We are a small workshop that builds rehabilitation devices to order, each for one patient.
Stroke clinics are asking us for a powered hand exoskeleton glove that opens and closes the fingers when an EEG computer detects the wish to move.

1. We expect to build about 20 a year, each to one measured hand. This must be a cheap product; cost matters more than looks.
2. The first hand is a right hand. Spacings from knuckle to middle joint, end joint and tip, along the finger's back, are: index 45, 25, 28 mm; middle 49, 25, 35; ring 45, 25, 33; little 37, 24, 18. The thumb has 25 mm between its two driven joints and 37 mm to the tip.
3. From straight, each finger must bend by at least 130° over its joints together, and the thumb by 110°. The thumb must also move alone.
4. At each finger's knuckle we need at least 0.25 N·m closing and 0.4 N·m opening, because many of these hands are clenched.
5. For daily tasks the grip should reach 20 N, shared by the five fingertips.
6. A full opening or closing against normal resistance takes 8 s at most.
7. What the hand carries, with anything leading to it, weighs at most 120 g. The complete set weighs at most 1.8 kg.
8. Anything not on the hand must rest on a seated patient's thigh or a table. No unit may exceed 300 × 220 × 80 mm, cables and straps apart.
9. More than half of the palm side of each finger stays bare, so that the patient feels the object.
10. It runs from a 12 V battery, draws 34 W at most, and lasts a 30-minute session with movement half of the time. Holding a grasp should not need motor power.
11. Commands come by USB. A stop control must work whatever the software does, and movement may resume only after a deliberate press.
12. If power fails, a helper must be able to free the fingers without tools.

**Design reasoning**

**Where the weight can go**

The 120 g limit on the hand settles the layout first. A 12 V gearmotor with enough torque weighs about 90 g, so even three of them on the hand would make 270 g. The drives therefore go on the thigh or table, and only cables reach the hand.

Next is the number of drives. An actuator comes to about 270 g. Five would add two to a set of about 1,720 g and bring it to about 2,260 g, over the limit. Three fit if fingers with similar travel share one: middle and ring on a 60 mm stroke, index and little on 50 mm, and the thumb alone on 40 mm. The price is that two wires are fast in one carriage with no balance bar, so a stiff finger can take its partner's share.

**One wire that pushes and pulls**

Side hinges in line with each joint would need room between the fingers and exact alignment for every patient. Pull-only cords would need a second set in the palm, where the skin should stay bare. I choose one 1.6 mm bicycle brake wire along the back of each digit, with the wearer's own joints as the pivots. Pushing lengthens the outer arc and curls the finger; pulling straightens it.

The wire runs 5.6 mm above the glove. With the finger knuckle's axis 13.5 mm below it, the lever is 19.1 mm. I allow 9% of the stroke for cable play and cloth, which leaves about 156° of bend for the index, 186° for middle and ring, 151° for the little finger and 124° for the thumb.

A housing that turns through 180° on its way to the leg passes about 62% of the force (e^(−0.15π)). Closing, I limit a two-finger drive to 50 N: 25 × 0.62 × 19.1 mm gives 0.30 N·m at each knuckle. Opening at 82 N gives 41 × 0.62 × 19.1 mm, or 0.49 N·m. If one finger takes the whole push, its wire sees 31 N; I estimate that it buckles at 36 N, which needs a test.

**What the cloth must give**

The glove is polyester tulle carrying small printed PLA pieces, among them 39 blocks that guide the wires, 5 housing guides, 5 fingertip plates and 28 eyes for the finger straps. Firm tulle over the fingers would stop the fist. At the thumb's knuckle, 58° over a 12 mm depth asks for 12.1 mm from 8.0 mm of unbonded cloth, or 152%. The finger panels are therefore stretch tulle rated at 200%. For the same reason each block is bonded only by a 2.5 mm land, and each finger eye by a 7 mm one.

Over the back of the hand the tulle is firm, because the housings push against it. A cuff leads that force to the wrist band as the hand opens. A webbing strap through the web of the thumb holds the glove forward as it closes.

At the fingertip, two link halves enclose the wire's 7 mm barrel nipple and swing on a 2 mm copper pin. The finger straps are 10 mm elastic with hook tape, so each can be drawn to the finger.

**A screw that holds without current**

A belt or a coarse screw would run back under a grasp unless the motor stayed on. An M6 × 1 threaded bar has a lead angle of 3.4°, well below its friction angle, so it locks itself. I pay for this in efficiency. At 20%, 40 N needs 40 N × 1 mm / (2π × 0.20) = 0.032 N·m, and 82 N needs 0.065. The motor stalls at 0.08 N·m and runs free at 900 rpm, so at 40 N it turns at about 540 rpm, or 9 mm/s.

A 688 ball bearing on a brass mandrel takes the screw's thrust. A universal coupling keeps misalignment off the motor. The wires lie 12.5 mm below the screw, so the carriage wants to tip: 82 × 12.5 / 37 gives 28 N on each pair of runners. The runners are PETG, softer than the PLA base, so that wear falls on the smaller piece.

With the carriage back, nearly 120 mm of wire would stand free and buckle when pushed. Six printed limiters on two strips of tulle fold up like a concertina and leave gaps of about 17 mm at most. A trough keeps the cloth off the thread and the oil off the cloth.

A self-locking screw also traps the hand if power fails. Each housing therefore ends in a grooved brass anchor, and one key with a red ring locks an actuator's anchors. With the key pulled, they slide out of the nose, or 17 mm back into it, which frees a pushed finger and slackens a pulled one.

**Made one hand at a time**

Every hand changes the glove, and 20 sets a year would not repay moulds. The plastic pieces are filament printed, mostly in PLA, with PETG for the carriage, the key and the bracket beside the warm motor. Printing asks for sloped groove roofs, flat starting faces and layers that run along the load. Cloth and straps are laser cut. Anchor and mandrel are turned from brass bar. Motors, bearings, screws, cables, switches, battery and the Uno R3 controller are bought.

**Stopping it**

The driver board has a current-limited bridge for each motor. The limit switches lie in the bridges' input lines, so they brake a motor whatever the program does. The stop switch drops a relay that only the reset button pulls in again. The thumb has a seven-pole plug, too wide for the six-pole sockets with the higher force limit. A 3 A fuse protects the battery lead. The leads of the stop and reset controls have slack under the lid, so the trimmers can be set while both stay connected.

**Building and servicing**

The bare net is sewn first, then the printed pieces are bonded on, then the straps are sewn. In each actuator the carriage and concertina slide in from the motor end, followed by the trough. Screw, nuts and bearing drop in from above under a cap, and the motor follows on its bracket. The wires are threaded from the fingertips and clamped with the fingers straight, before the covers go on. Each clamp screw leans outward by 40°, so with the cover off a key reaches it anywhere along the stroke.

**Against the list**

The changes asked for below are not yet in the model that follows. The overload springs, the lighter housings, the answer about a stand for the cables and the peel test hold up its release.

- Volume and fit: met; the joints lie within 0.5 mm of the measured spacings, and for 20 a year a new hand needs new prints and cloth, no tooling. Cost: not costed; parts and the hours of printing and sewing must be priced before release.
- Bend: met by calculation, with 151° the least of the fingers (130° asked) and 124° at the thumb (110° asked). The thumb has its own drive. The 9% allowance needs a test.
- Knuckle torque: 0.30 N·m closing and 0.49 N·m opening if both fingers share the force equally. With no balance bar, a stiff partner takes more and the other finger can fall short, so this is to be tested on the hand. In both two-finger carriages each wire must be held by an overload spring that gives at 45 N, just over half of the 82 N, and trips a switch that stops the move; its room has to be worked out, and adds bulk.
- Grip: missed with straight fingers. An equal share is 4 N, but 0.30 N·m over the middle finger's 109 mm gives 2.7 N. A bent finger has a shorter arm; that grip is to be tested. With the overload springs, the closing limit can rise to 82 N: 41 × 0.62 × 19.1 / 109 gives 4.5 N if both fingers share it equally, which is to be tested too, and no finger's wire sees more than about 28 N.
- Time: 60 mm at 9 mm/s is 6.7 s of the 8 s allowed, met at 40 N. Against a very stiff hand the screw slows to about 3 mm/s, and the 10 s run limit may stop it part way. The full 60 mm would then take about 20 s, so the controller's run limit must be lengthened to suit.
- Mass: missed on the hand. The glove comes to about 60 g, but the cables take over 4 m of steel-wound housing, which alone weighs 200 g or more. Lighter, plastic-walled housings must replace the steel-wound ones, once tested for friction and stretch. Glove and bare wires already come to about 120 g before any housing, so that won't be enough: may a stand bear the cables? The set comes within its 1.8 kg by only 80 g on estimated masses, which is too close to call until it is weighed: glove and cables 400 g, actuators with leg straps 825, controller with leads 185, battery with fuse 310, about 1,720 g in all. A 588 g lead-acid battery would bring it to about 2,010 g, so I use a 300 g pack of ten NiMH cells. The overload springs and the longer actuator leads have the remaining 80 g. A stand isn't in this sum and would probably take the set over 1.8 kg: may it count apart?
- Size: the three actuators together take about 250 × 190 × 55 mm, and the controller is 68 mm high over its stop button. Met, against 300 × 220 × 80 mm. The actuators strap to the thigh or stand on a table; controller and battery have no straps and stand on the table. The leads between actuators and controller span less than 100 mm, so they must be made longer for use on the thigh.
- Bare skin: three 10 mm straps leave 62% of the little finger free, the least of all, counted from its knuckle. The palm side begins further out, at the web, so the share there is smaller and is to be measured on the hand; if it is half or less, the straps must be narrower.
- Power: at their set limits the motors draw 2 × 0.81 + 0.48 A, and the controller 0.05 A. That makes 2.15 A, or about 30 W even at the 14 V of a freshly charged pack, under the 34 W: met. A session takes about 0.35 Ah of the battery's 2 Ah. The pack needs a charger made for NiMH. The thread holds a grasp.
- USB and stop: met by the circuit, to be tested with the software halted.
- Release: no tools needed. A closed finger can be opened fully, but a straight one gets back only 17 mm of wire, about 50° of bend; to free it fully, the helper opens the wrist band and all the straps and draws the whole glove off. To be tried under load.

The weak spot that must go is opening with one stiff finger. It can receive 51 N in its wire, about 0.98 N·m at the knuckle, which could injure it. The overload springs hold it to about 0.53 N·m (45 × 0.62 × 19.1 mm); a lower current setting alone won't do, as 0.4 N·m at both knuckles still takes 68 N. The blocks' bond to the cloth also resists prying poorly, so I want a peel test before release.

design.py (build123d, millimetres) builds the pieces and their assembly, and ends with product, the parts list, where each made piece names the folder of its shop programs. Its other words: bodies: what moves as one, the first standing still; joins: how the copies of a body hold; joints: a tree, each at 0 in the pose drawn; stops: copies that meet at the end of a range; couples: gears, screws, belts and cables; followers: pushed along until they touch; cables: drawn only; order: each copy with the way it comes from, and how far; show: about six seconds of the product at work; stands: false if it is held, hung or bolted down; mounted: what a wall, door or bench holds; slings: cloth or cord fast to two bodies; bends: pressed aside as the other moves; yearly: how many are made in a year; spec: the ratings, loads, sizes and flows of such a product; drives: what moves each axis; tools: tool points with their payload. Part 1 of 3:

FILE: design.py
"""HERO hand exoskeleton: a glove printed on net, five push-pull cables, three screw actuators, controller and battery."""
import math
from collections import defaultdict
from types import SimpleNamespace as Sizes

from build123d import *


FIT, SNUG, PRESS = 0.3, 0.15, 0.04  # printed clearance and transition fits; the grip on a plug or tab
REAMED = {2: 1.99}  # holes in PLA that a pin is pressed into, lightly: each such pin is grooved or lies captive
LEAD_IN = 0.4
ON_BED = (Align.CENTER, Align.CENTER, Align.MIN)

# Bicycle brake cable
WIRE_D, WIRE_HOLE, HOUSING_D, HOUSING_HOLE = 1.6, 2.2, 5, 5.1
NIPPLE_D, NIPPLE_L, NIPPLE_SEAT = 7, 6, 7.2  # barrel nipple of a flat-bar brake wire
FERRULE_D, FERRULE_L, FERRULE_END = 5.7, 12, 0.8  # brass end cap, crimped on a 5 mm brake housing
SOCKET_D = FERRULE_D + FIT

# The glue soaks through the mesh. It is spread through a laser-cut stencil, which is peeled off before they are set on
# The pushed wire lifts a block with 15 N at most, 0.75 MPa on its land, and keeps it from tipping
BLOCK_LAND, EYE_LAND, RELIEF = 2.5, 7, 0.4  # blocks and finger eyes are bonded by a land under their middle; the net stretches freely under their ends
WIRE_HEIGHT = 5.6
GUIDE_W, GUIDE_H, GUIDE_FOOT, GUIDE_WAIST, GUIDE_R, GUIDE_MOUTH = 10, 9.2, 1.2, 6.4, 4.6, 4.6
RIBS, RIB_FROM, RIB_STEP, RIB_R, RIB_H = 5, -24, 14, 0.4, 0.15  # fine ribs along each side of a guide; their places in degrees
GLUE_X, GLUE_L = 4, 26  # the bead of glue that holds the housing in the guide's mouth
BLOCK_L, BLOCK_W, BLOCK_H, BLOCK_FOOT, BLOCK_WAIST, BLOCK_HEAD, FIRST_BLOCK = 5.5, 8, 8.5, 1.4, 4.2, 6, 4
PLATE_W, PLATE_T, PLATE_HEEL, PLATE_NOSE, THUMB_NOSE = 8.4, 2, 1.6, 22, 32  # heel and nose from the pivot
LUG_T, LUG_R, LUG_RUN, PIVOT_Z, PIN_D = 2.2, 3.3, 18, 6.5, 2
LINK_L, LINK_RISE, BARREL_D, BARREL_W, ARM_W, ARM_R = 10.5, 6, 9.8, 6.6, 3.4, 3  # rise in degrees
EYE_W, EYE_T, EYE_SHORT, EYE_LONG, SLOT_L, SLOT_W = 4.4, 3, 15, 20, 11, 1.8  # the strap bends a finger eye's bars in every stroke
EYE_SLOT_W = 1.3  # narrower than the net's slot under it: it just passes the strap, and leaves the bars wide
PALM_EYE_W, PALM_EYE_T, PALM_EYE_L, WEB_EYE_L, PALM_SLOT_L, PALM_SLOT_W, PALM_EYE_Y = 7.4, 2.4, 46, 37, 31, 2.2, 11
WEB_SLOT_L, WEB_EYE_W, WEB_EYE_T = 28, 8.4, 4  # the web eye is wider by its front bar, on which the web strap pulls in every grasp
NET_SLOTS = (PALM_SLOT_L, PALM_SLOT_L, WEB_SLOT_L)  # in the net, under the three long eyes
BEAD_L, BEAD_W, BEAD_H, BEAD_PITCH = 3.4, 1.4, 1.8, 2.3
EDGE_BLEND, EYE_BEVEL = 0.7, 0.3  # the upper edges of plates and palm eyes, and of finger eyes

# Cloth. Over the fingers the net is stretch tulle, polyester with elastane, that gives 200% along them. A joint draws only on the unbonded cloth between
# two straps: a fist asks 152% of it at the thumb's knuckle, 112% at the little finger's, and under 95% at every other joint.
TULLE_T, NET_ROLL = 0.2, 10
NET_T = 2 * TULLE_T
HEM_R, HEM_L, HEM_CREST, HEM_FLANK = 2 * NET_T, 6, 3.9, (1.2, 5)  # seam allowance, turned under and sewn with a stretch stitch: its fold, its length, where it ends on crest and flank
CREST, FLANK, FLANK_ANGLE, FLANK_R = 4.7, 5.4, 35, 1  # the net lies over a finger as a crest and two flanks
EYE_ON_FLANK = 2.8
STRAP_W, STRAP_T, STRAP_TURN, TAIL_TURN, TAIL_SLANT = 10, 1, 1.6, 4, 4
PLY, STRAP_LAP = STRAP_T + 0.05, 20  # from a strap to its end that is sewn back on it; degrees of that lap round a finger
STRAPS = {"Large strap": (10.5, 16, 0), "Medium strap": (10, 16, 0), "Small strap": (9.5, 19, 0),  # depth of the finger's axis, height and lean of the tail
          "Long large strap": (10.5, 22, 22), "Long medium strap": (10, 26, 10), "Long small strap": (9.5, 25, 0)}
STRAP_SINK = 1.5  # a finger's radius under a strap is its depth less this
BAND_W, BAND_X, BAND_R, BAND_Y, BAND_TAIL = 38, -48, 21, (-10, 8), 50  # tail in degrees
BAND_CORNERS, BAND_CORNER_R = [(-25.5, -23.5), (-22.5, -10.8), (-9.5, -6), (7.5, -6), (21, -11.5), (24.5, -25)], 6  # y and z; between them it lies flat on the net's cuff
BAND_HEELS, BAND_HEEL_R, BAND_SEAMS, THREAD_D = (-12.5, 11.5), 18.5, (2, 5), 0.4  # y of its two turns under the wrist; the rows of stitches, from its front edge
PATCH_T = 1.5  # hook tape, which grips the plush face of the elastic anywhere
TAIL_PATCH = (9, 8, 0.8)  # thin hook tape on the far face of each finger strap's tail
# The palm strap, y and z from the thumb's guide. Done up, it is stretched by a fifth over the 129 from eye to eye, and its tail hooks back on its outer face
PALM_STRAP_W, PALM_HEEL, PALM_R, PALM_FOLD, PALM_TAIL, PALM_SLANT, PALM_LAP = 28, (-13, -32), 20, (-22, -86), 70, 14, (20, 34)
STRAP_PATCH = (40, 20)
# The firm web strap runs from the web eye, between thumb and index finger, to the palm strap, which draws it taut: it keeps the glove from sliding
# toward the wrist as the hand closes. Its sewn lap and its knee lie so far under the eye
WEB_STRAP_W, WEB_LAP, WEB_KNEE, WEB_END = 20, (7, 18), 20, 20


class Phalanx:
    """Where its net starts (at a seam, in the gap between two blocks), how it lies there (spread, droop, twist), the wearer's joint, its eyes (from, length) and its strap."""

    def __init__(self, start, lie, joint, eye, eye_l, strap):
        self.start, self.lie, self.joint, self.eye, self.eye_l, self.strap = start, lie, joint, eye, eye_l, strap
        self.depth = self.joint_depth = STRAPS[strap][0]
        self.strap_x = eye + eye_l / 2


# The five rows. start: the guide's wrist end in the flat net (x, y, fan angle). Lengths along a finger count from the guide's other end.
ROWS = {
    "index": Sizes(start=(1, 17.5, 9), guide=56, blocks=10, pitch=6.7, pivot=83, nose=PLATE_NOSE, reach=22, actuator="A", shares=(1, 1, 0.75), bones=[
        Phalanx(0, (-3, 15, 8), 7.5, 26.5, EYE_LONG, "Large strap"),
        Phalanx(47.5, (0, 9, 0), 52.5, 55, EYE_SHORT, "Medium strap"),
        Phalanx(71, (0, 1, 5), 77, 83, EYE_SHORT, "Small strap")]),
    "middle": Sizes(start=(0, 0, 0), guide=60, blocks=10, pitch=7.1, pivot=86.5, nose=PLATE_NOSE, reach=30, actuator="B", shares=(1, 0.75, 0.85), bones=[
        Phalanx(0, (8, 16, 0), 7.5, 32, EYE_LONG, "Large strap"),
        Phalanx(57.25, (0, 0, 0), 56, 60, EYE_SHORT, "Medium strap"),
        Phalanx(76, (0, 0, 0), 81, 86.5, EYE_SHORT, "Small strap")]),
    "ring": Sizes(start=(0, -21, -1), guide=52, blocks=9, pitch=7.4, pivot=82, nose=PLATE_NOSE, reach=28, actuator="B", shares=(1, 0.75, 0.85), bones=[
        Phalanx(0, (-7, 10, -4), 7.5, 26.5, EYE_LONG, "Long large strap"),
        Phalanx(52, (0, 0, 0), 52, 55, EYE_SHORT, "Medium strap"),
        Phalanx(71, (-4, 10, 2), 76.5, 82, EYE_SHORT, "Small strap")]),
    "little": Sizes(start=(2, -39, -8), guide=44, blocks=7, pitch=7.4, pivot=68, nose=PLATE_NOSE, reach=18, actuator="A", shares=(1, 0.5, 0.4), bones=[
        Phalanx(0, (3, -5, -20), 7.5, 21, EYE_LONG, "Long medium strap"),
        Phalanx(44.7, (0, 8, 0), 44, 45.5, EYE_SHORT, "Small strap"),
        Phalanx(61.5, (-5, 19, -12), 68, 68, EYE_SHORT, "Long small strap")]),
    "thumb": Sizes(start=(-21, 44, 37), guide=48, blocks=3, pitch=6.5, pivot=36, nose=THUMB_NOSE, reach=31, actuator="C", shares=(1, 1.25), bones=[
        Phalanx(0, (-2, 14, 20), 5, 9, EYE_SHORT, "Large strap"),
        Phalanx(25, (0, 0, 0), 30, 34, EYE_LONG, "Large strap")]),
}
BONES = {3: ("first", "second", "third"), 2: ("first", "second")}
JOINTS = {3: ("knuckle", "middle joint", "end joint"), 2: ("knuckle", "end joint")}
KNUCKLE_DEPTH, THUMB_KNUCKLE_DEPTH = 13.5, 12  # of the axis under the net; the other joints lie on the digit's axis
WIRE_SHARE = 0.91  # of the stroke bends the finger; the wire's play in its housing and the net take up the rest. The full stroke closes the fist
LINK_SWING = 15
KNUCKLE_LINE = 12  # slope of the fingers' axes toward the little finger

# The cuff: behind every guide the net runs on to the wrist band and is sewn to it, 71 wide in all, and holds the guide as the hand opens.
# Behind the middle and ring guides it runs straight under the band. The other rows have a tab: x and y of its root from the guide's heel,
# the band's flat that it lies on, x from and to on that flat, whether inside (-1) or outside (1)
CUFF_X, CUFF_Y, CUFF_TAPER = -24, (-26, 7), 5
CUFF_TABS = {
    "little": Sizes(root=-3.5, across=(-9, 6), flat=0, lap=(-9, CUFF_X), side=-1, slant=-1),
    "index": Sizes(root=-2, across=(-8, 5), flat=3, lap=(-9, CUFF_X), side=-1, slant=1),
    "thumb": Sizes(root=-3, across=(-5, 10), flat=4, lap=(-34, -47), side=1, slant=1),
}
TAB_FOLD_R, TAB_APEX = 2 * NET_T, 3.5  # its two folds would meet at least so far beyond its edge

# Folds of the net over the back of the hand, outward from the middle row: point, direction, angle, and the fold's two ends along it.
FOLDS = {
    1: [Sizes(at=(0, 25.5), heading=9, angle=28, ends=(-1.5, 54)), Sizes(at=(-16, 37.5), heading=37, angle=32, ends=(-2, 47))],
    -1: [Sizes(at=(0, -10.5), heading=-1, angle=20, ends=(CUFF_X, 53)), Sizes(at=(0, -30), heading=-5, angle=24, ends=(0.5, 46))],
}
NET_MARGIN, NET_HEEL = 7.5, 1.5  # beside and behind the guides
PALM_EYE_X, HEM_X = -1, 2

# The wearer's hand and forearm in sections: x, centre y and z, half width, height above and below the centre, slope, fullness
WRIST = (-1, -21, 31, 21.6, 22, 0, 2.3)
HAND_SECTIONS = [(-84, 0.5, -23.5, 33, 22, 24, 0, 2.2), (-72, 0, -22.5, 32, 22, 23, 0, 2.2), *[(x, *WRIST) for x in (-60, -48, -36, -24, -12)],
                 (0, -1, -22, 35, 22, 20, 5, 2.4), (12, -1, -23, 45, 23, 16, 10, 2.5), (24, -2, -23, 50, 23, 13, 13, 2.6),
                 (36, -4, -22, 50, 22, 11, 14, 2.5), (46, -6, -21, 47, 20, 8, 15, 2.4), (54, -6, -18, 43, 16, 6, 14, 2.3), (60, -4, -15, 36, 9, 3, 12, 2.1)]
THUMB_BALL = [(5, -11, -16, 3), (10, -9, -16, 11), (22, -7, -16, 16), (34, -5, -15, 14), (43, -1, -12, 11), (50, 0, -11, 8)]  # x, y, z, radius along its guide

ABOVE_TABLE = Pos(0, 0, 250)
HAND = ABOVE_TABLE * Rot(0, 0, -50) * Rot(0, -5, 0) * Rot(23, 0, 0)  # x along the middle guide, z out of the back of the hand

# Actuator
RATED_THRUST, PEAK_THRUST, THUMB_THRUST = 40, 82, 45  # N; the driver's current limit is set to the peak pull on A and B, and lower for the thumb's single wire
PUSH_THRUST = 50  # N, the limit of A and B as they close. Both wires are fast in one carriage, so one may take it all: 31 N at the finger, where it buckles at 36 or more
STROKES = {"A": 50, "B": 60, "C": 40}  # from switch to switch
OVERRUN = 1  # from where a switch trips to the stop behind it
TRAVEL = {name: stroke + 2 * OVERRUN for name, stroke in STROKES.items()}
ENTRIES = {"A": ("little", "index"), "B": ("ring", "middle"), "C": ("thumb",)}
SCREW_D, SCREW_LEAD, SCREW_X, SCREW_L, SCREW_Z = 6, 1, 21, 150, 19.5  # M6 threaded bar, oiled
WIRE_Y, WIRE_Z = 3.8, 7
COLLAR_D, COLLAR_L, COLLAR_BORE, COLLAR_X, COLLAR_LEAN, CLAMP_SCREW_L = 7, 5, 2, 17, 40, 5  # steel collar on each wire; its screw leans outward, so that a key reaches it all along the stroke
MOTOR_D, MOTOR_L, GEARBOX_L, MOTOR_PILOT, MOTOR_HOLES, MOTOR_TABS = 25, 52, 21, 7, 17, 16  # 25 mm gearmotor, two M3 at 17
CAN_D, END_CAP_BORE, END_CAP_T, END_CAP_GRIP, END_CAP_L = 24.4, 23.8, 1, 5, 10.5
SHAFT_D, SHAFT_L, SHAFT_FLAT = 4, 12, 1.5
COUPLING_D, COUPLING_L, COUPLING_X, COUPLING_HUB, GRUB_IN = 11, 23, 5.6, 8, 3.5
BEARING_BORE, BEARING_D, BEARING_W, BEARING_RING, SHOULDER_D = 8, 16, 5, 10.6, 14  # ball bearing 688
MANDREL_D, MANDREL_HEAD, MANDREL_SEAT, MANDREL_AF, MANDREL_FLAT = 10.4, 8, 4.8, 9, 5
# The nuts float in the carriage's open slot, one on each side of two ribs, and pass on thrust alone. A sixth of a turn of one nut sets their play on the ribs.
# Four runners of the grooves' own section, 37 apart, take the moment of the wires 12.5 below the screw. They bear flat on floor and roof, with 0.8 MPa at the peak;
# greased (friction 0.15), they cost 12% of the thrust. Their PETG is softer than the base, so the wear falls on the carriage
CARRIAGE_X, CARRIAGE_L, CARRIAGE_Z, CARRIAGE_TOP = 30, 24, 2.6, 26
RUNNER_L, RUNNER_RAMP = 10.5, 1
RIB_T, NUT_PLAY, KEY_WINDOW = 4, 0.2, (10, 13.5, 20)
CHEEK_L, CHEEK_T = 23.5, 5  # they reach back past the coupling and carry the rear runners
FLAG_X, FLAG_T, FLAG_REACH = 38, 6, 32
STRIKER_L, STRIKER_GAP, STRIKER_HEAD, STRIKER_Y = 6.5, 1.5, 2.4, 4  # a screw in each face of the flag works a switch, and sets its trip point 1.5 either way
LIMITERS, LIMITER_T, LIMITER_W, LIMITER_H, LIMITER_SHUT, GUARD_NET_W = 6, 4, 24, 8.4, 6, 18  # shut, the single tulle lies crumpled between the bars and fills 42% of its room over a wire
FINGER_T, FINGER_W = 2.2, 2.6  # the hooks that hold the two end limiters
TROUGH_W, TROUGH_H, TROUGH_FLOOR, TROUGH_WALL, TROUGH_Z, TROUGH_SEAT = 9.8, 2.4, 0.8, 1.2, 11.9, 3  # under the screw: it keeps the net from the thread, and the oil from the net
GUIDE_PIN_D, GUIDE_PIN_L, GUIDE_PIN_OUT, GROOVE_PLAY = 2, 6, 2.1, 0.2  # the limiters' pins, which carry no thrust
GROOVE_FLOOR, GROOVE_EAVES = 5.8, 7.5  # its roof rises at 45 degrees from the eaves
FLOOR, RIM_H, BASE_REAR, BASE_HALF, WALL_T, WALL_H, GROOVE_DEPTH = 2, 4.1, -33, 25.5, 4, 12, 2.3
BASE_LAYER = 0.3
CELL, CELL_PITCH, CELL_ROOF = 10.4, 13, 0.9  # honeycomb; under the concertina it is closed on top
PILLOW_L, PILLOW_HALF, SHOULDER_L, CAP_TOP, CAP_SCREW_Y, CAP_NUT_TOP = 12, 17.5, 2.5, 30, 12.5, 15.5
HOOD_L, HOOD_HALF, HOOD_T = 6.5, 8.2, 1.4  # over the lock nut and the end of the screw
# Each housing ends in a grooved anchor, crimped and glued on. One key locks the anchors both ways; pulled out by its ring, it lets them
# slide right out of the nose, or back into it by the slack, so that a pushed or a pulled finger is freed without power
ANCHOR_D, ANCHOR_L, ANCHOR_COLLAR, ANCHOR_NECK, ANCHOR_SLACK = 6.4, 20, 2.5, 4, 17
KEY_T, KEY_Z, KEY_HALF, KEY_BAR, KEY_RING, KEY_RING_Z = 3, 3.5, 8.6, (19, 23), (18, 28), 39
CATCH_Y, CATCH_T, CATCH_BARB, CATCH_Z = 12, 2.2, 0.6, 7.1  # the key's two spring legs; their barbs slope both ways, so that a pull on the ring frees them
NOSE_L, NOSE_HALF, NOSE_H = 16, 15, 12.8
BRACKET_T, BRACKET_HALF, BRACKET_TOP, PAD_L, PAD_NUT_TOP, FOOT_T, FOOT_SCREW = 5, 15, 32.5, 14, 9.5, 4, (8.5, 20)
LEDGE, LEDGE_H, PEG_Y, PEG_HOLE, PEG_PITCH, PEG_HOLES = (15, 136, -33.7), 6.2, -25, 2.2, 5, 22  # each hole takes a holder's pin or its screw
HOLDER_L, HOLDER_W, HOLDER_H, PEG_D, PEG_L, PEG_INSET = 23, 14, 10.2, 2, 10, 3.5
HOLDER_SCREW = PEG_INSET + 3 * PEG_PITCH
SWITCH_L, SWITCH_H, SWITCH_T, SWITCH_HOLES, SWITCH_TAB = 12.8, 6.5, 5.8, 6.5, 3.5  # subminiature microswitch, holes at 6.5
SWITCH_HOLE_D, SWITCH_SCREW_D, SWITCH_SCREW_L = 2.1, 2, 12  # a switch of this size (the D2F pattern) takes 2 mm screws
SWITCH_BACK, STRIKER_Z = 1.4 + STRIKER_GAP + STRIKER_HEAD, LEDGE_H + HOLDER_H + SWITCH_T / 2 + 0.5
LEVER_PRESSED, LEVER_FREE = 3, 14
COVER_T, COVER_Z, COVER_SCREWS, LEAD_NOTCH = 1.2, 27.2, [(20, 19.8), (122, 19.8), (132.5, -21)], (127, 135.5, 14)  # the notch: x from, x to, top
LEG_STRAP_W, LEG_STRAP_X, LEG_STRAP_FOLD, LEG_STRAP_TAIL, LEG_SLOT_Y, LEG_SLOT_W = 25, (-16.5, 150), 190, 85, 20.5, 4
TIE_W, TIE_T, TIE_X, TIE_ANGLE, TIE_BULGE = 2.5, 1, -42, 35, (8, 6.4)  # round the motor and the six leads: radius and offset of the bulge over them
ACTUATOR_PITCH = 64
CHANNEL = LIMITER_W / 2 + FIT
WALL_X = BRACKET_T + SNUG
LIMITER_OPEN = LIMITER_SHUT + max(TRAVEL.values()) / (LIMITERS - 1)
LIMITER_X = [CARRIAGE_X + CARRIAGE_L + SNUG / 2 + k * LIMITER_OPEN + FINGER_T * ((k > 0) + (k == LIMITERS - 1)) for k in range(LIMITERS)]
PILLOW_X = LIMITER_X[-1] + LIMITER_T + SNUG / 2
HOOK_X = LIMITER_X[-1] - SNUG / 2 - FINGER_T
BEARING_X = PILLOW_X + PILLOW_L - SHOULDER_L - BEARING_W
NOSE_END = PILLOW_X + PILLOW_L + NOSE_L
ANCHOR_X = PILLOW_X + ANCHOR_SLACK
KEY_X = ANCHOR_X + ANCHOR_COLLAR + SNUG

# Controller, x and y from the corner of the Uno R3 board
PCB_T = 1.6
UNO_SIZE, UNO_Z, UNO_HOLES = (68.6, 53.3), 9.2, [(13.97, 2.54), (15.24, 50.8), (66.04, 7.62), (66.04, 35.56)]
HEADER_PITCH, HEADER_SOCKET, HEADER_SPACER = 2.54, 8.5, 2.5
HEADERS = [(27.94, 2.54, 8), (50.8, 2.54, 6), (45.72, 50.8, 8), (18.8, 50.8, 10)]  # first pin x, y, pins
USB_Y, USB_OUT = 38.1, 6.3
SHIELD_X, SHIELD_Y, SHIELD_R, SHIELD_HOLE_D, SHIELD_HOLES = (14, 96), (-4.5, 58), 2, 3.2, [(74, 0.5), (74, 53)]
SHIELD_Z = UNO_Z + PCB_T + HEADER_SOCKET + HEADER_SPACER
XH_PITCH, XH_REACH, VH_PITCH, SOLDER_TAIL = 2.5, 9.2, 3.96, 3.4  # JST XH and VH sockets
XH6 = Sizes(length=17.4, width=6.1, height=7, mated=9.8, poles=6, pitch=XH_PITCH, pin=0.64, hole=0.95, angled=True)
XH7 = Sizes(**vars(XH6) | {"length": XH6.length + XH_PITCH, "poles": 7})
XH2 = Sizes(length=7.4, width=5.8, height=7, mated=9.8, poles=2, pitch=XH_PITCH, pin=0.64, hole=1, angled=False)
VH2 = Sizes(length=7.9, width=7.4, height=9, mated=12.5, poles=2, pitch=VH_PITCH, pin=1.14, hole=1.7, angled=False)
PORTS = {"A": 46.25, "B": 26.75, "C": 6.75}  # y of each actuator's socket
PORT_KINDS = {"A": XH6, "B": XH6, "C": XH7}  # the thumb's plug has a blank seventh pole, and is too wide for the sockets with the higher limit
BATTERY_PORT, STOP_PORT, RESET_PORT = (24, 11), (24, 24), (24, 38)
CASE_X, CASE_Y, CASE_H, CASE_WALL, CASE_R, LID_T = (-6.8, 92), (-5.5, 59), 47, 2, 2, 3.2  # the actuators' sockets stand out of the end wall, where their plugs can be gripped
USB_WINDOW, LINTEL = (14, 10.5), 8
LID_BOSS, LID_SCREW_X, POST_D, GUSSET_L, GUSSET_T = 7, (6, 84), 6.4, 12, 2.4
STOP_AT, STOP_D, STOP_FLAT, STOP_DEPTH, RESET_AT, RESET_D, RESET_DEPTH = (9, 21.5), 16, 7.3, 25, (4, 46), 7, 19  # a flat keys the stop switch
GROMMET_AT, GROMMET_D, GROMMET_BORE = (24, 39), 8, 5  # x, z
BATTERY_SIZE, BATTERY_TABS = (73, 29.5, 51), (29, 9)  # ten AA cells in a sleeve, 12 V 2 Ah NiMH, 4.8 mm tabs
FUSE_HOLDER = (30, 12, 12)
LEAD_D, POWER_LEAD_D = 1.3, 2
# The leads of stop switch and reset button lie in loops under the lid, so that it can lie beside the case while they are plugged in and the trimmers are set
LOOP_X, LOOP_R, STOP_RISER_X = 56, 6, 18

DRIVE = Pos(120, 50, 0) * Rot(0, 0, 90)
ACTUATORS = {name: DRIVE * Pos(0, (1 - k) * ACTUATOR_PITCH, STRAP_T) for k, name in enumerate(STROKES)}
CASE = DRIVE * Pos(-215, -PORTS["B"], 0)
BATTERY = DRIVE * Pos(-170, -90, 0)
FUSE = DRIVE * Pos(-228, -51, 0)

NUTS = {3: (5.5, 2.4), 6: (10, 5.2)}  # ISO 4032: across flats, height
CLEARANCE, PILOT = {3: 3.4, 6: 6.8}, 2.3  # the pilot hole of a 2.9 tapping screw


def sin(degrees):
    return math.sin(math.radians(degrees))


def cos(degrees):
    return math.cos(math.radians(degrees))


def tan(degrees):
    return math.tan(math.radians(degrees))


def point(frame, x=0, y=0, z=0):
    return (frame * Pos(x, y, z)).position


def way(frame, x=0, y=0, z=0):
    return (point(frame, x, y, z) - frame.position).normalized()


def span(x, y, z, mode=Mode.ADD):
    """A box between two values on each axis."""
    with Locations((sum(x) / 2, sum(y) / 2, sum(z) / 2)):
        return Box(abs(x[1] - x[0]), abs(y[1] - y[0]), abs(z[1] - z[0]), mode=mode)


def rod(start, axis, d, length, mode=Mode.ADD):
    """A cylinder from start along axis."""
    with Locations(Plane(start, z_dir=axis)):
        return Cylinder(d / 2, length, align=ON_BED, mode=mode)


def bore(start, axis, d, length, lead_in=0):
    """A hole from start along axis, with a chamfered mouth."""
    rod(start, axis, d, length, Mode.SUBTRACT)
    if lead_in:
        with Locations(Plane(start, z_dir=axis)):
            Cone(d / 2 + lead_in, d / 2, lead_in, align=ON_BED, mode=Mode.SUBTRACT)


def nut_pocket(d, centre, axis, opening, length):
    """A pocket for a nut about axis, which slides in from the side of opening."""
    flats, height = NUTS[d]
    with BuildSketch(Plane(centre, x_dir=opening, z_dir=axis), mode=Mode.PRIVATE) as outline:
        RegularPolygon((flats + FIT) / 2, 6, major_radius=False)
        Rectangle(length, flats + FIT, align=(Align.MIN, Align.CENTER))
    extrude(Plane(centre, x_dir=opening, z_dir=axis) * outline.sketch_local, (height + SNUG) / 2, both=True, mode=Mode.SUBTRACT)


def legs(start, wheels, end):
    """The straight runs of a cloth's middle line from start, round wheels (u, v, radius; negative turns clockwise), to end."""
    circles, runs = [(*start, 0), *wheels, (*end, 0)], []
    for (a, b, r), (c, d, s) in zip(circles, circles[1:]):
        heading = math.atan2(d - b, c - a) - math.asin((s - r) / math.hypot(c - a, d - b))
        right = Vector(math.sin(heading), -math.cos(heading))
        runs.append((Vector(a, b) + right * r, Vector(c, d) + right * s))
    return runs


def ribbon(path, thickness):
    """The section of cloth that lies along path, across x."""
    runs, sides, ends = legs(*path), [], []
    for side in (thickness / 2, -thickness / 2):
        lines = [(a + n, b + n) for a, b in runs for n in [(b - a).normalized().cross(Vector(0, 0, side))]]
        sides += [Edge.make_line(a, b) for a, b in lines]
        sides += [Edge.make_tangent_arc(b, b - a, c) for (a, b), (c, _) in zip(lines, lines[1:])]
        ends.append((lines[0][0], lines[-1][1]))
    return Plane.YZ * Face(Wire(sides + [Edge.make_line(a, b) for a, b in zip(*ends)]))


def creased(rungs, radius):
    """A strip of cloth through rungs, the lines across its middle surface, folded round at each inner one: its flats (corners, normal) and its folds (axis, degrees)."""
    flats = [([a, b, d, c], (c - a).cross(b - a).normalized()) for (a, b), (c, d) in zip(rungs, rungs[1:])]
    folds = []
    for (a, b), (before, m), (after, n) in zip(rungs[1:], flats, flats[1:]):
        along = (b - a).normalized()
        angle = math.degrees(math.atan2(n.cross(m).dot(along), m.dot(n)))
        setback = radius * tan(abs(angle) / 2)
        before[2:] = [p - along.cross(m) * setback for p in (b, a)]
        after[:2] = [p + along.cross(n) * setback for p in (a, b)]
        folds.append((Axis(before[3] + m * math.copysign(radius, angle), along * -angle), angle))
    return flats, folds


def strip(rungs, radius, thickness):
    flats, folds = creased(rungs, radius)
    for corners, normal in flats:
        extrude(Face(Wire.make_polygon([p - normal * thickness / 2 for p in corners])), thickness, dir=normal)
    for ((_, _, b, a), normal), (axis, angle) in zip(flats, folds):
        half = normal * thickness / 2
        revolve(Face(Wire.make_polygon([a - half, b - half, b + half, a + half])), axis, abs(angle))


# ---------------------------------------------------------------- how the net lies on the hand

def flat_frame(x, y, heading):
    return Pos(x, y) * Rot(0, 0, heading)


def between(a, b, share=0.5):
    """The flat frame on the line from a to b."""
    spot = a + (b - a) * share
    return flat_frame(spot.X, spot.Y, math.degrees(math.atan2(b.Y - a.Y, b.X - a.X)))


def allowance(fold):
    return math.radians(fold.angle) * (NET_ROLL + NET_T / 2)


def draped(x, y):
    """What takes the flat net round the point x, y to its place on the hand."""
    frame = Location()
    for side, folds in FOLDS.items():
        for fold in folds:
            line, width = flat_frame(*fold.at, fold.heading), allowance(fold)
            past = min(side * point(line.inverse(), x, y).Y + width / 2, width)
            if past > 0:
                axis = line * Pos(0, -side * width / 2, -NET_T - NET_ROLL)
                frame *= axis * Rot(-side * fold.angle * past / width, 0, 0) * Pos(0, -side * past) * axis.inverse()
    return frame


def on_net(flat):
    return draped(flat.position.X, flat.position.Y) * flat


def fold_end(side, number, end):
    """The two corners at one end of a fold, the inner first."""
    fold = FOLDS[side][number]
    return [point(flat_frame(*fold.at, fold.heading), fold.ends[end], side * k * allowance(fold) / 2) for k in (-1, 1)]


def back_panels():
    """The flat outlines of the net between its folds, from the little finger's side to the thumb's."""
    def corners(name, *spots):
        return [point(flat_frame(*ROWS[name].start), x + ROWS[name].guide * far, y) for far, x, y in spots]

    front = lambda name: corners(name, (1, -HEM_R, -NET_MARGIN), (1, -HEM_R, NET_MARGIN))
    edge, eye_end = PALM_EYE_Y + PALM_EYE_W / 2 + 1, PALM_EYE_X + PALM_EYE_L + 0.5
    fold = lambda side, number, outer: [fold_end(side, number, end)[outer] for end in (1, 0)]
    return [
        corners("little", (0, -NET_HEEL, -edge), (0, eye_end, -edge), (0, eye_end, -PALM_EYE_Y + 1)) + front("little") + fold(-1, 1, 1),
        fold(-1, 1, 0)[::-1] + front("ring") + fold(-1, 0, 1) + [Vector(CUFF_X, CUFF_Y[0] + CUFF_TAPER), Vector(BAND_X + BAND_W, CUFF_Y[0])],
        fold(-1, 0, 0)[::-1] + front("middle") + front("index") + fold(1, 0, 0) + [Vector(-CUFF_TAPER, CUFF_Y[1] + TAB_APEX), Vector(BAND_X + BAND_W, CUFF_Y[1]), Vector(CUFF_X, CUFF_Y[1] - CUFF_TAPER)],
        fold(1, 0, 1)[::-1] + fold(1, 1, 0),
        fold(1, 1, 1)[::-1] + corners("thumb", (1, -HEM_R, NET_MARGIN + 0.5), (1, 0, PALM_EYE_Y), (1, 0, edge), (0, -NET_HEEL, edge)),
    ]


def palm_eye_spots():
    """The long eyes in the flat net: beside the little finger's guide, beside the thumb's, and in the thumb's web."""
    beside = [flat_frame(*ROWS[name].start) * Pos(PALM_EYE_X + PALM_EYE_L / 2, side * PALM_EYE_Y) for name, side in (("little", -1), ("thumb", 1))]
    return [*beside, between(fold_end(1, 0, 1)[1], fold_end(1, 1, 1)[0]) * Pos(0, PALM_EYE_W / 2 + 1)]


for name, row in ROWS.items():
    row.frame = on_net(flat_frame(*row.start))
    row.bones[0].joint_depth = THUMB_KNUCKLE_DEPTH if name == "thumb" else KNUCKLE_DEPTH
    frame = row.frame * Pos(row.guide, 0)
    for bone in row.bones:
        spread, droop, twist = bone.lie
        bone.before = frame
        bone.frame = frame = frame * Pos(bone.start, 0) * Rot(0, 0, spread) * Rot(0, droop, 0) * Rot(twist, 0, 0) * Pos(-bone.start, 0)
        bone.centre = point(frame, bone.joint, 0, -bone.joint_depth)
    for bone, end in zip(row.bones, [b.start for b in row.bones[1:]] + [row.pivot + row.nose + 1]):
        bone.end = end
    curl = math.degrees(TRAVEL[row.actuator] * WIRE_SHARE / sum(s * (b.joint_depth + WIRE_HEIGHT) for s, b in zip(row.shares, row.bones)))
    for bone, share in zip(row.bones, row.shares):
        bone.curl = round(curl * share)
BALL, WEB = ROWS["thumb"].frame * Pos(PALM_EYE_X + PALM_EYE_L / 2, 0), on_net(palm_eye_spots()[2])  # where palm strap and web strap stand


def flank_frame(side):
    return Pos(0, side * CREST) * Rot(-side * FLANK_ANGLE, 0, 0)


def on_flank(side, down, above):
    spot = point(flank_frame(side), 0, side * down, above)
    return spot.Y, spot.Z


def trough_path():
    inset = (FLANK_R + NET_T) * tan(FLANK_ANGLE / 2)
    wheels = [(side * (CREST - inset), -NET_T - FLANK_R, -FLANK_R - NET_T / 2) for side in (-1, 1)]
    return on_flank(-1, FLANK, -NET_T / 2), wheels, on_flank(1, FLANK, -NET_T / 2)


def seam(bone):
    """The plane in which a phalanx's net is turned under, a fold's radius short of the net before it."""
    normal = way(bone.frame.inverse() * bone.before, x=1)
    return Plane(Vector(bone.start, 0, 0) + normal * HEM_R * (1 + normal.Z), z_dir=normal)


def finger_hems(row, bone):
    """The seam allowances of a phalanx's net: their side (0 is the crest), the two ends of the fold, and how far they lie back along the finger."""
    plane, hems = seam(bone), []
    for side in (-1, 0, 1):
        across = [side * y for y in HEM_FLANK] if side else (-HEM_CREST, HEM_CREST)
        spots = [point(flank_frame(side), 0, y) for y in across]
        ends = [(1, [Vector((plane.origin - p).dot(plane.z_dir) / plane.z_dir.X, y) for p, y in zip(spots, across)])]
        if bone is not row.bones[-1]:
            ends.append((-1, [Vector(bone.end - HEM_R, y) for y in across]))
        for inward, (a, b) in ends:
            to_slot = min(abs(bone.strap_x - p.X) for p in (a, b)) - SLOT_L / 2
            hems.append((side, a, b, Vector(inward * (min(HEM_L, to_slot) if side else HEM_L), 0)))
    return hems


def back_hem(name):
    """The seam allowance of the back net under the end of a guide: the two ends of its fold, and how far it lies back."""
    x, half = ROWS[name].guide - HEM_R, NET_MARGIN - 0.5
    return Vector(x, -HEM_CREST if name == "thumb" else -half), Vector(x, half), Vector(-HEM_L, 0)


def hem(frame, a, b, back):
    """The net's edge from a to b, turned under."""
    if (b - a).cross(back).Z < 0:
        a, b = b, a
    at = lambda spot, z: point(frame, spot.X, spot.Y, z)
    for z, reach in ((0, back.normalized() * NET_T), (NET_T - 2 * HEM_R, back)):
        extrude(Face(Wire.make_polygon([at(p, z) for p in (a, b, b + reach, a + reach)])), NET_T, dir=way(frame, z=-1))
    section = Face(Wire.make_polygon([at(a, 0), at(b, 0), at(b, -NET_T), at(a, -NET_T)]))
    revolve(section, Axis(at(a, -HEM_R), at(b, 0) - at(a, 0)), 180)


def net_tip(bone):
    """The cut, seen from above, that trims the net's corner at a fingertip."""
    return (bone.eye + bone.eye_l + 0.7, on_flank(1, FLANK, 0)[0] + 0.1), (bone.end + 0.1, 2.7)


def strap_path(size):
    """Sewn back on itself round the bar of one eye, led under the finger and up through the other eye."""
    depth, tail, lean = STRAPS[size]
    bar, bend = EYE_ON_FLANK + STRAP_TURN, on_flank(1, EYE_ON_FLANK - TAIL_TURN, EYE_T - 0.2)
    finger = depth - STRAP_SINK + STRAP_T / 2
    loop = [(0, -depth, -finger - PLY), *[(*on_flank(-1, bar, z), -STRAP_TURN) for z in (EYE_T - 0.55, -0.1)]]
    wheels = [*loop, (0, -depth, finger), (*on_flank(1, bar, -0.1), -STRAP_TURN), (*bend, TAIL_TURN)]
    start = point(flat_frame(0, -depth, STRAP_LAP), -finger - PLY, -STRAP_T)
    return (start.X, start.Y), wheels, (bend[0] + TAIL_TURN / cos(lean) + (tail - bend[1]) * tan(lean), tail)


def tail_frame(path):
    """At the tip of a strap, with y back along it."""
    root, tip = legs(*path)[-1]
    return Pos(0, tip.X, tip.Y) * Rot(math.degrees(math.atan2((root - tip).Y, (root - tip).X)), 0, 0)


def band_path():
    """Once round the wrist; the ends lap under it."""
    (y0, y1), inner = BAND_Y, -2 * BAND_R - STRAP_T / 2
    outer, reach = inner - STRAP_T - PATCH_T, BAND_R + 2 * PATCH_T
    heels = [(y, z + BAND_HEEL_R, -BAND_HEEL_R) for y, z in zip(BAND_HEELS, (inner, outer))]
    wheels = [heels[0], *[(y, z, -BAND_CORNER_R - STRAP_T / 2) for y, z in BAND_CORNERS], heels[1], (y0, outer + reach, -reach)]
    tail = point(flat_frame(y0, outer + reach, -BAND_TAIL), -4, -reach)
    return (y1, inner), wheels, (tail.X, tail.Y)


def band_flat(number, x, out):
    """The two ends of a line across one of the band's flats, at x, and so far outside the middle of its thickness."""
    a, b = [Vector(x, p.X, p.Y) for p in legs(*band_path())[number + 2]]
    return [p + Vector(out, 0, 0).cross((b - a).normalized()) for p in (a, b)]


def tab_rungs(name):
    """A tab of the cuff. A slanted fold and a square one twist it from the guide's heel on to the band."""
    tab, frame = CUFF_TABS[name], ROWS[name].frame * Pos(0, 0, -NET_T / 2)
    heel, roots = [[point(frame, x, y) for y in tab.across[::-tab.slant]] for x in (0, tab.root)]
    far, near = band_flat(tab.flat, tab.lap[0], tab.side * (STRAP_T + NET_T) / 2)[::-tab.slant]
    apex = Axis(far, near - far).intersect(Plane(frame))
    slanted, square = [[p, apex + (p - apex).normalized() * max(TAB_APEX, (near - apex).length)] for p in (roots[0], far)]
    return [rung[::tab.slant] for rung in (heel, slanted, square, [Vector(tab.lap[1], p.Y, p.Z) for p in square])]


def palm_strap_path():
    """Sewn back on itself round the bar of the eye beside the thumb and led round its ball."""
    bar = [(PALM_EYE_Y + y, PALM_EYE_T - 0.9, -STRAP_TURN) for y in (STRAP_TURN, PALM_EYE_W / 2 + 0.3)]
    wheels = [*bar, (*PALM_HEEL, -PALM_R - STRAP_T / 2), (*PALM_FOLD, STRAP_TURN)]
    (top, heel), (leaves, turns) = legs((0, 0), wheels, (0, 0))[2:4]
    down, back = (heel - top).normalized(), (leaves - turns).normalized()
    inside = lambda along, off: tuple(top + down * along + down.cross(Vector(0, 0, off)))[:2]
    tail = turns + back * PALM_TAIL + back.cross(Vector(0, 0, 2 * STRAP_TURN))
    return inside(PALM_LAP[1], PLY), [(*inside(PALM_LAP[0], PLY + TAIL_TURN), TAIL_TURN), *wheels], (tail.X, tail.Y)


def web_strap_rungs():
    """In the web eye's frame: sewn back on itself round the eye's bar, down through the web, and on to the palm strap's inner face."""
    bar, top = PALM_EYE_W / 2 - WEB_EYE_W + EDGE_BLEND - STRAP_TURN, WEB_EYE_T - 0.9 + STRAP_TURN
    corners = [(-PLY, -WEB_LAP[1]), (-PLY, -WEB_LAP[0]), (bar, -STRAP_T), (bar, top), (0, top), (0, -WEB_KNEE)]
    rungs = [[Vector(side * WEB_STRAP_W / 2, y, z) for side in (-1, 1)] for y, z in corners]
    ball, (a, b) = WEB.inverse() * BALL, legs(*palm_strap_path())[-2]
    inward = (b - a).normalized().cross(Vector(0, 0, STRAP_T))
    middle = (a + b) / 2 + inward
    edge, normal = point(ball, PALM_STRAP_W / 2, middle.X, middle.Y), way(ball, 0, inward.X, inward.Y)
    fall = Vector(0, edge.Y, edge.Z + WEB_KNEE)
    lands = [p + fall * ((edge - p).dot(normal) / fall.dot(normal)) for p in rungs[-1]]
    return [*rungs, lands, [p + way(ball, x=-1) * WEB_END for p in lands]]


def leg_strap_path():
    """Woven under each base and over its two rims; long enough for a thigh, it lies with its ends folded back."""
    low, high, r = STRAP_T / 2, STRAP_T * 1.5 + RIM_H + 0.1, STRAP_T * 1.5
    rise = lambda y: [(y - r, low + r, r), (y + r + 1, high - r, -r)]
    fall = lambda y: [(y - r - 1, high - r, -r), (y + r, low + r, r)]
    slots = [(k * ACTUATOR_PITCH - LEG_SLOT_Y + 0.5, k * ACTUATOR_PITCH + LEG_SLOT_Y - 0.5) for k in (-1, 0, 1)]
    edge = ACTUATOR_PITCH + BASE_HALF + 2
    wheels = rise(-edge - 1) + [w for down, up in slots for w in fall(down) + rise(up)] + fall(edge + 1)
    tail = LEG_STRAP_FOLD - LEG_STRAP_TAIL
    return (-tail, low + 2 * r), [(-LEG_STRAP_FOLD, low + r, r), *wheels, (LEG_STRAP_FOLD, low + r, r)], (tail, low + 2 * r)


# ---------------------------------------------------------------- the glove

def make_guide(length):
    with BuildPart() as guide:
        with BuildSketch(Plane.YZ):
            Polygon((-GUIDE_W / 2, 0), (GUIDE_W / 2, 0), (GUIDE_W / 2, GUIDE_FOOT), (GUIDE_WAIST / 2, GUIDE_FOOT + 1.3), (-GUIDE_WAIST / 2, GUIDE_FOOT + 1.3), (-GUIDE_W / 2, GUIDE_FOOT), align=None)
            with Locations((0, WIRE_HEIGHT)):
                Circle(GUIDE_R)
                with Locations(*[Rot(0, 0, side * (RIB_FROM + k * RIB_STEP)) * Pos(side * (GUIDE_R + RIB_H - RIB_R), 0) for side in (-1, 1) for k in range(RIBS)]):
                    Circle(RIB_R)
                Circle(SOCKET_D / 2, mode=Mode.SUBTRACT)
                Rectangle(GUIDE_MOUTH, GUIDE_H, align=(Align.CENTER, Align.MIN), mode=Mode.SUBTRACT)
            with Locations((0, GUIDE_H)):
                Rectangle(GUIDE_W, GUIDE_R, align=(Align.CENTER, Align.MIN), mode=Mode.SUBTRACT)
        extrude(amount=length)
        bore((0, 0, WIRE_HEIGHT), (1, 0, 0), SOCKET_D, LEAD_IN, LEAD_IN)
    return guide.part


def make_housing_glue():
    with BuildPart() as glue:
        with BuildSketch(Plane.XY.offset(WIRE_HEIGHT + GUIDE_MOUTH / 3)):
            RectangleRounded(GLUE_L, GUIDE_MOUTH, 2, align=(Align.MIN, Align.CENTER))
        extrude(amount=GUIDE_H + EDGE_BLEND - WIRE_HEIGHT - GUIDE_MOUTH / 3)
        fillet(glue.edges().group_by(Axis.Z)[-1], EDGE_BLEND)
        bore((0, 0, WIRE_HEIGHT), (1, 0, 0), HOUSING_D, GLUE_L)
    return glue.part


def make_block():
    half = [(BLOCK_W / 2, 0), (BLOCK_W / 2, BLOCK_FOOT), (BLOCK_WAIST / 2, BLOCK_FOOT + 1.9), (BLOCK_HEAD / 2, WIRE_HEIGHT - 0.6), (BLOCK_HEAD / 2, BLOCK_H)]
    with BuildPart() as block:
        with BuildSketch(Plane.YZ) as section:
            Polygon(*half, *[(-y, z) for y, z in reversed(half)], align=None)
            fillet(section.vertices().group_by(Axis.Y)[-1], 2)
            fillet(section.vertices().filter_by_position(Axis.Y, BLOCK_FOOT + 1, WIRE_HEIGHT), 1.5)
        extrude(amount=BLOCK_L / 2, both=True)
        with BuildSketch(Plane.XZ):
            Polygon((BLOCK_LAND / 2, 0), (BLOCK_L / 2, 0), (BLOCK_L / 2, RELIEF), (BLOCK_LAND / 2 + RELIEF, RELIEF), align=None)
            mirror(about=Plane.YZ)
        extrude(amount=BLOCK_W / 2, both=True, mode=Mode.SUBTRACT)
        for end in (-1, 1):
            bore((end * BLOCK_L / 2, 0, WIRE_HEIGHT), (-end, 0, 0), WIRE_HOLE, BLOCK_L / 2, LEAD_IN)
    return block.part


def make_fingertip_plate(nose=PLATE_NOSE):
    shoulder, heel = (LUG_R * cos(40), PIVOT_Z + LUG_R * sin(40)), (-LUG_R * cos(25), PIVOT_Z - LUG_R * sin(25))
    with BuildPart() as plate:
        with BuildSketch():
            with Locations((-PLATE_HEEL, 0)):
                Rectangle(nose + PLATE_HEEL - PLATE_W / 2, PLATE_W, align=(Align.MIN, Align.CENTER))
            with Locations((nose - PLATE_W / 2, 0)):
                Circle(PLATE_W / 2)
        extrude(amount=PLATE_T)
        fillet(plate.edges().group_by(Axis.Z)[-1].sort_by(Axis.X)[1:], EDGE_BLEND)
        with BuildSketch(Plane.XZ.offset(-PLATE_W / 2), Plane.XZ.offset(PLATE_W / 2 - LUG_T)):
            with BuildLine():
                Polyline(heel, (-PLATE_HEEL, PLATE_T), (-PLATE_HEEL, 0), (LUG_RUN - 0.5, 0), (LUG_RUN - 0.5, PLATE_T + 0.4))
                TangentArc(shoulder, (LUG_RUN - 0.5, PLATE_T + 0.4), tangent=(sin(40), -cos(40)))
                ThreePointArc(shoulder, (0, PIVOT_Z + LUG_R), heel)
            make_face()
        extrude(amount=LUG_T)
        for side in (-1, 1):
            bore((0, side * PLATE_W / 2, PIVOT_Z), (0, -side, 0), PIN_D + 0.1, LUG_T)
    return plate.part

def make_link_half():
    """Two of these, face to face, take the wire's nipple between them."""
    with BuildPart() as half:
        with BuildSketch():
            Circle(ARM_R)
            Polygon((0, -ARM_R), (0, ARM_R), (-LINK_L, ARM_R + 0.4), (-LINK_L, -ARM_R - 0.4), align=None)
        extrude(amount=ARM_W / 2)
        with BuildSketch(Plane.XZ):
            Polygon((-LINK_L, 0), (-LUG_R - 1.2, 0), (-LUG_R - 1.2, ARM_W / 2), (-LINK_L + BARREL_D / 2 - 1, BARREL_W / 2), (-LINK_L, BARREL_W / 2), align=None)
        extrude(amount=ARM_R, both=True)
        rod((-LINK_L, 0, 0), (0, 0, 1), BARREL_D, BARREL_W / 2)
        bore((-LINK_L, 0, 0), (0, 0, 1), NIPPLE_SEAT, BARREL_W / 2, FIT)
        bore((0, 0, 0), (0, 0, 1), PIN_D + FIT, ARM_W / 2)
        span((-LINK_L - BARREL_D, -LINK_L), (-WIRE_HOLE, WIRE_HOLE), (0, WIRE_HOLE / 2 - 0.1), Mode.SUBTRACT)
    return half.part


def make_finger_eye(length):
    with BuildPart() as eye:
        with BuildSketch():
            RectangleRounded(length, EYE_W, 1.2)
            SlotOverall(SLOT_L, EYE_SLOT_W, mode=Mode.SUBTRACT)
        extrude(amount=EYE_T)
        chamfer(eye.faces().sort_by(Axis.Z)[-1].outer_wire().edges(), EYE_BEVEL)
        for end in (-1, 1):
            span((end * EYE_LAND / 2, end * length / 2), (-EYE_W / 2, EYE_W / 2), (0, RELIEF), Mode.SUBTRACT)
    return eye.part


def make_palm_eye(length, slot=PALM_SLOT_L, width=PALM_EYE_W, thickness=PALM_EYE_T):
    with BuildPart() as eye:
        with BuildSketch():
            with Locations((0, (PALM_EYE_W - width) / 2)):
                RectangleRounded(length, width, 3.2)
            SlotOverall(slot, PALM_SLOT_W, mode=Mode.SUBTRACT)
        extrude(amount=thickness)
        fillet(eye.edges().group_by(Axis.Z)[-1], EDGE_BLEND)
    return eye.part


def make_bead():
    with BuildPart() as bead:
        with BuildSketch():
            SlotOverall(BEAD_L, BEAD_W, rotation=90)
        extrude(amount=BEAD_H)
    return bead.part


def make_back_net():
    with BuildPart() as net:
        for outline in back_panels():
            middle = sum(outline, Vector()) / len(outline)
            with BuildSketch(Plane(draped(middle.X, middle.Y))):
                Polygon(*[(p.X, p.Y) for p in outline], align=None)
            extrude(amount=NET_T, dir=way(draped(middle.X, middle.Y), z=-1))
        for side, folds in FOLDS.items():
            for fold in folds:
                line = flat_frame(*fold.at, fold.heading) * Pos(0, -side * allowance(fold) / 2)
                edge = on_net(line)
                section = Face(Wire.make_polygon([point(edge, x, 0, z) for x, z in zip(fold.ends + fold.ends[::-1], (0, 0, -NET_T, -NET_T))]))
                revolve(section, Axis(point(edge, z=-NET_T - NET_ROLL), way(edge, x=-side)), fold.angle)
        for name, row in ROWS.items():
            hem(row.frame, *back_hem(name))
        for name in CUFF_TABS:
            strip(tab_rungs(name), TAB_FOLD_R, NET_T)
        for spot, slot in zip(palm_eye_spots(), NET_SLOTS):
            with BuildSketch(Plane(on_net(spot))):
                SlotOverall(slot, PALM_SLOT_W)
            extrude(amount=2 * NET_T, both=True, mode=Mode.SUBTRACT)
    return net.part


def make_finger_net(name, number):
    """The net over one joint and the phalanx beyond it."""
    row = ROWS[name]
    bone = row.bones[number]
    last = bone is row.bones[-1]
    with BuildPart() as net:
        extrude(Pos(bone.start - FLANK, 0) * ribbon(trough_path(), NET_T), bone.end - HEM_R * (not last) - bone.start + FLANK, dir=(1, 0, 0))
        split(bisect_by=seam(bone))
        for side, *edge in finger_hems(row, bone):
            hem(flank_frame(side), *edge)
        if last:
            with BuildSketch():
                Polygon(*net_tip(bone), (bone.end + 1, 12), (bone.eye, 12), align=None)
                mirror(about=Plane.XZ)
            extrude(amount=FLANK, both=True, mode=Mode.SUBTRACT)
        with BuildSketch(*[Plane(flank_frame(side) * Pos(bone.strap_x, side * EYE_ON_FLANK)) for side in (-1, 1)]):
            RectangleRounded(SLOT_L, SLOT_W, 0.5)
        extrude(amount=2 * NET_T, both=True, mode=Mode.SUBTRACT)
    return net.part


def make_strap(path, width, slant=0):
    with BuildPart() as strap:
        extrude(Pos(-width / 2, 0) * ribbon(path, STRAP_T), width, dir=(1, 0, 0))
        if slant:  # the tail is cut to a point, which leads it through its eye
            with BuildSketch(Plane(tail_frame(path))):
                Polygon((width / 2, 0), (-width / 2, slant), (-width / 2, 0), align=None)
            extrude(amount=STRAP_T, both=True, mode=Mode.SUBTRACT)
    return strap.part


def make_web_strap():
    with BuildPart() as strap:
        strip(web_strap_rungs(), STRAP_TURN, STRAP_T)
    return strap.part


def make_patch(length, width, thickness=PATCH_T):
    with BuildPart() as patch:
        Box(length, width, thickness, align=ON_BED)
    return patch.part


def make_nipple():
    with BuildPart() as nipple:
        Cylinder(NIPPLE_D / 2, NIPPLE_L)
        chamfer(nipple.edges().filter_by(GeomType.CIRCLE), 0.3)
    return nipple.part


def make_ferrule():
    with BuildPart() as ferrule:
        Cylinder(FERRULE_D / 2, FERRULE_L, align=ON_BED)
        chamfer(ferrule.edges().sort_by(Axis.Z)[0], 0.4)
        bore((0, 0, 0), (0, 0, 1), WIRE_HOLE, FERRULE_END)
        bore((0, 0, FERRULE_END), (0, 0, 1), HOUSING_HOLE, FERRULE_L)
    return ferrule.part


# ---------------------------------------------------------------- the wearer, whose joints are the glove's pivots

def ball_radius(bone):
    return bone.depth - NET_T - 0.5


def under_seam(frame, x, half):
    """The skin gives way under the seam allowances on both sides of x."""
    with Locations(frame * Pos(x, 0, -2 * HEM_R - SNUG)):
        Box(2 * (HEM_L + 3 * HEM_R), 2 * half, HEM_L, align=ON_BED, mode=Mode.SUBTRACT)


def make_hand():
    def section(x, y, z, half, above, below, slope, fullness):
        bulge = lambda v: math.copysign(abs(v) ** (2 / fullness), v)
        spots = [(half * bulge(cos(a)), (above if a < 180 else below) * bulge(sin(a))) for a in [*range(189, 360, 18), *range(9, 189, 18)]]
        frame = Pos(x, y, z) * Rot(slope, 0, 0)
        return Face(Wire([Edge.make_spline([point(frame, 0, u, v) for u, v in spots], periodic=True, parameters=list(range(len(spots) + 1)))]))

    with BuildPart() as hand:
        loft([section(*sizes) for sizes in HAND_SECTIONS])
        loft([Face(Wire.make_circle(r, Plane(ROWS["thumb"].frame * Pos(x, y, z) * Rot(0, 90, 0)))) for x, y, z, r in THUMB_BALL])
        with BuildSketch(Plane.YZ.offset(BAND_X - SNUG)):  # the band sinks into the wrist, and the cuff and the web strap into the hand
            with Locations((sum(BAND_Y) / 2, -BAND_R)):
                Rectangle(4 * BAND_R, 3 * BAND_R)
            heels = [(y, BAND_HEEL_R - 2 * BAND_R - STRAP_T / 2, STRAP_T / 2 - BAND_HEEL_R) for y in BAND_HEELS]
            wheels = [heels[0], *[(y, z, NET_T + FIT - BAND_CORNER_R) for y, z in BAND_CORNERS], heels[1]]
            runs = legs((0, 0), wheels + wheels[:1], (0, 0))[1:-1]
            with BuildLine():
                for (a, b), (c, _) in zip(runs, runs[1:] + runs[:1]):
                    Line(a, b)
                    TangentArc(b, c, tangent=b - a)
            make_face(mode=Mode.SUBTRACT)
        extrude(amount=BAND_W + 4, mode=Mode.SUBTRACT)
        with Locations(WEB):
            span((-WEB_STRAP_W / 2 - FIT, WEB_STRAP_W / 2 + FIT), (-PALM_EYE_W, STRAP_T / 2), (-WEB_KNEE, 0), Mode.SUBTRACT)
        for outline in back_panels():
            middle = sum(outline, Vector()) / len(outline)
            with Locations(draped(middle.X, middle.Y) * Pos(BAND_X + BAND_W, middle.Y, -NET_T - 0.45)):
                Box(100, 160, 30, align=(Align.MIN, Align.CENTER, Align.MIN), mode=Mode.SUBTRACT)
        for row in ROWS.values():
            bone = row.bones[0]
            with Locations(bone.frame * Pos(bone.joint, 0, -bone.joint_depth) * Rot(0, 90, 0)):
                Sphere(ball_radius(bone) + SNUG, mode=Mode.SUBTRACT)
                Cylinder(ball_radius(bone) + SNUG / 2, 30, align=ON_BED, mode=Mode.SUBTRACT)
            with Locations(bone.frame):
                span((-1, 30), (-11, 11), (bone.depth - bone.joint_depth - 7, 10), Mode.SUBTRACT)
            under_seam(row.frame, row.guide, NET_MARGIN)
        thumb = ROWS["thumb"].bones[0]
        bore(point(thumb.frame, thumb.joint - 3, -16, -thumb.joint_depth - 13), way(thumb.frame, y=1), 17, 32)  # the crease under the thumb
    return hand.part.solids().sort_by(SortBy.VOLUME)[-1]


def make_phalanx(name, number):
    row = ROWS[name]
    bone, beyond = row.bones[number], row.bones[number + 1:]
    radius, waist, strap = ball_radius(bone), bone.depth - STRAP_SINK, bone.strap_x
    ring = lambda centre, r: Face(Wire.make_circle(r, Plane(centre, x_dir=(0, 0, -1), z_dir=(1, 0, 0))))
    axis, centre = lambda x: Vector(x, 0, -bone.depth), Vector(bone.joint, 0, -bone.joint_depth)
    if beyond:
        end, end_radius = point(bone.frame.inverse(), *beyond[0].centre), ball_radius(beyond[0]) - 0.4
    else:
        end, end_radius = axis(strap + STRAP_W / 2 + 0.8), waist + 0.6
    with BuildPart() as phalanx:
        with Locations(Pos(centre) * Rot(0, 90, 0)):
            Sphere(radius)
        loft([ring(centre, radius - 0.1), *[ring(axis(strap + side * STRAP_W / 2), waist + 0.1) for side in (-1, 1)], ring(end, end_radius)], ruled=True)
        if number:
            under_seam(Location(), bone.start, FLANK)
            under_seam(bone.frame.inverse() * bone.before, bone.start, FLANK)
        if beyond:
            under_seam(Location(), bone.end, FLANK)
            with Locations(Pos(end) * Rot(0, 90, 0)):
                Sphere(ball_radius(beyond[0]) + 0.1, mode=Mode.SUBTRACT)
            bore(end + Vector(-3.5, -12, -13), (0, 1, 0), 18, 24)  # the crease under the joint
        else:
            with BuildSketch(Plane(end, x_dir=(1, 0, 0), z_dir=(0, 1, 0))):
                Ellipse(row.pivot + row.reach - end.X, end_radius)
                Rectangle(row.reach, end_radius, align=Align.MIN, mode=Mode.INTERSECT)
            revolve(axis=Axis(end, (1, 0, 0)))
    return phalanx.part

# ---------------------------------------------------------------- the actuator

def entry_y(count):
    return (WIRE_Y, -WIRE_Y)[:count]


def peg_holes():
    first = FLAG_X - HOLDER_SCREW
    return [(first + k * PEG_PITCH, PEG_Y) for k in range(PEG_HOLES)]


def honeycomb():
    """Two rows of cells in the floor, under the motor and the channel."""
    first = BASE_REAR + CELL
    return [(first + k * CELL_PITCH / 2, (-1) ** k * CELL_PITCH * cos(30) / 2) for k in range(int((PILLOW_X - first - 2) / CELL_PITCH * 2))]


def bearing_seat():
    rod((BEARING_X - SNUG / 2, 0, SCREW_Z), (1, 0, 0), BEARING_D, BEARING_W + SNUG, Mode.SUBTRACT)
    bore((PILLOW_X - 1, 0, SCREW_Z), (1, 0, 0), SHOULDER_D, PILLOW_L + 2)


def buried_nut(x, y, top):
    """The pocket of an M3 nut. Its roof closes round the screw in two bridged layers."""
    nut_pocket(3, (x, y, top - (NUTS[3][1] + SNUG) / 2), (0, 0, 1), (0, y, 0), 8)  # open at the side
    with Locations((x, y, top)):
        Box(NUTS[3][0] + FIT, CLEARANCE[3], BASE_LAYER, align=ON_BED, mode=Mode.SUBTRACT)
        Box(CLEARANCE[3], CLEARANCE[3], 2 * BASE_LAYER, align=ON_BED, mode=Mode.SUBTRACT)


def trough_seat(x):
    span(x, (-(TROUGH_W + SNUG) / 2, (TROUGH_W + SNUG) / 2), (TROUGH_Z, TROUGH_Z + TROUGH_H + SNUG), Mode.SUBTRACT)


def groove_section(mouth, play=0, short=0):
    """The corners of a groove, outward from y = mouth; or of what runs in it, with play under and over it, and short of its bottom."""
    bottom = CHANNEL + GROOVE_DEPTH
    return [(y, GROOVE_EAVES + bottom - y - play) for y in (mouth, bottom - short)] + [(y, GROOVE_FLOOR + play) for y in (bottom - short, mouth)]
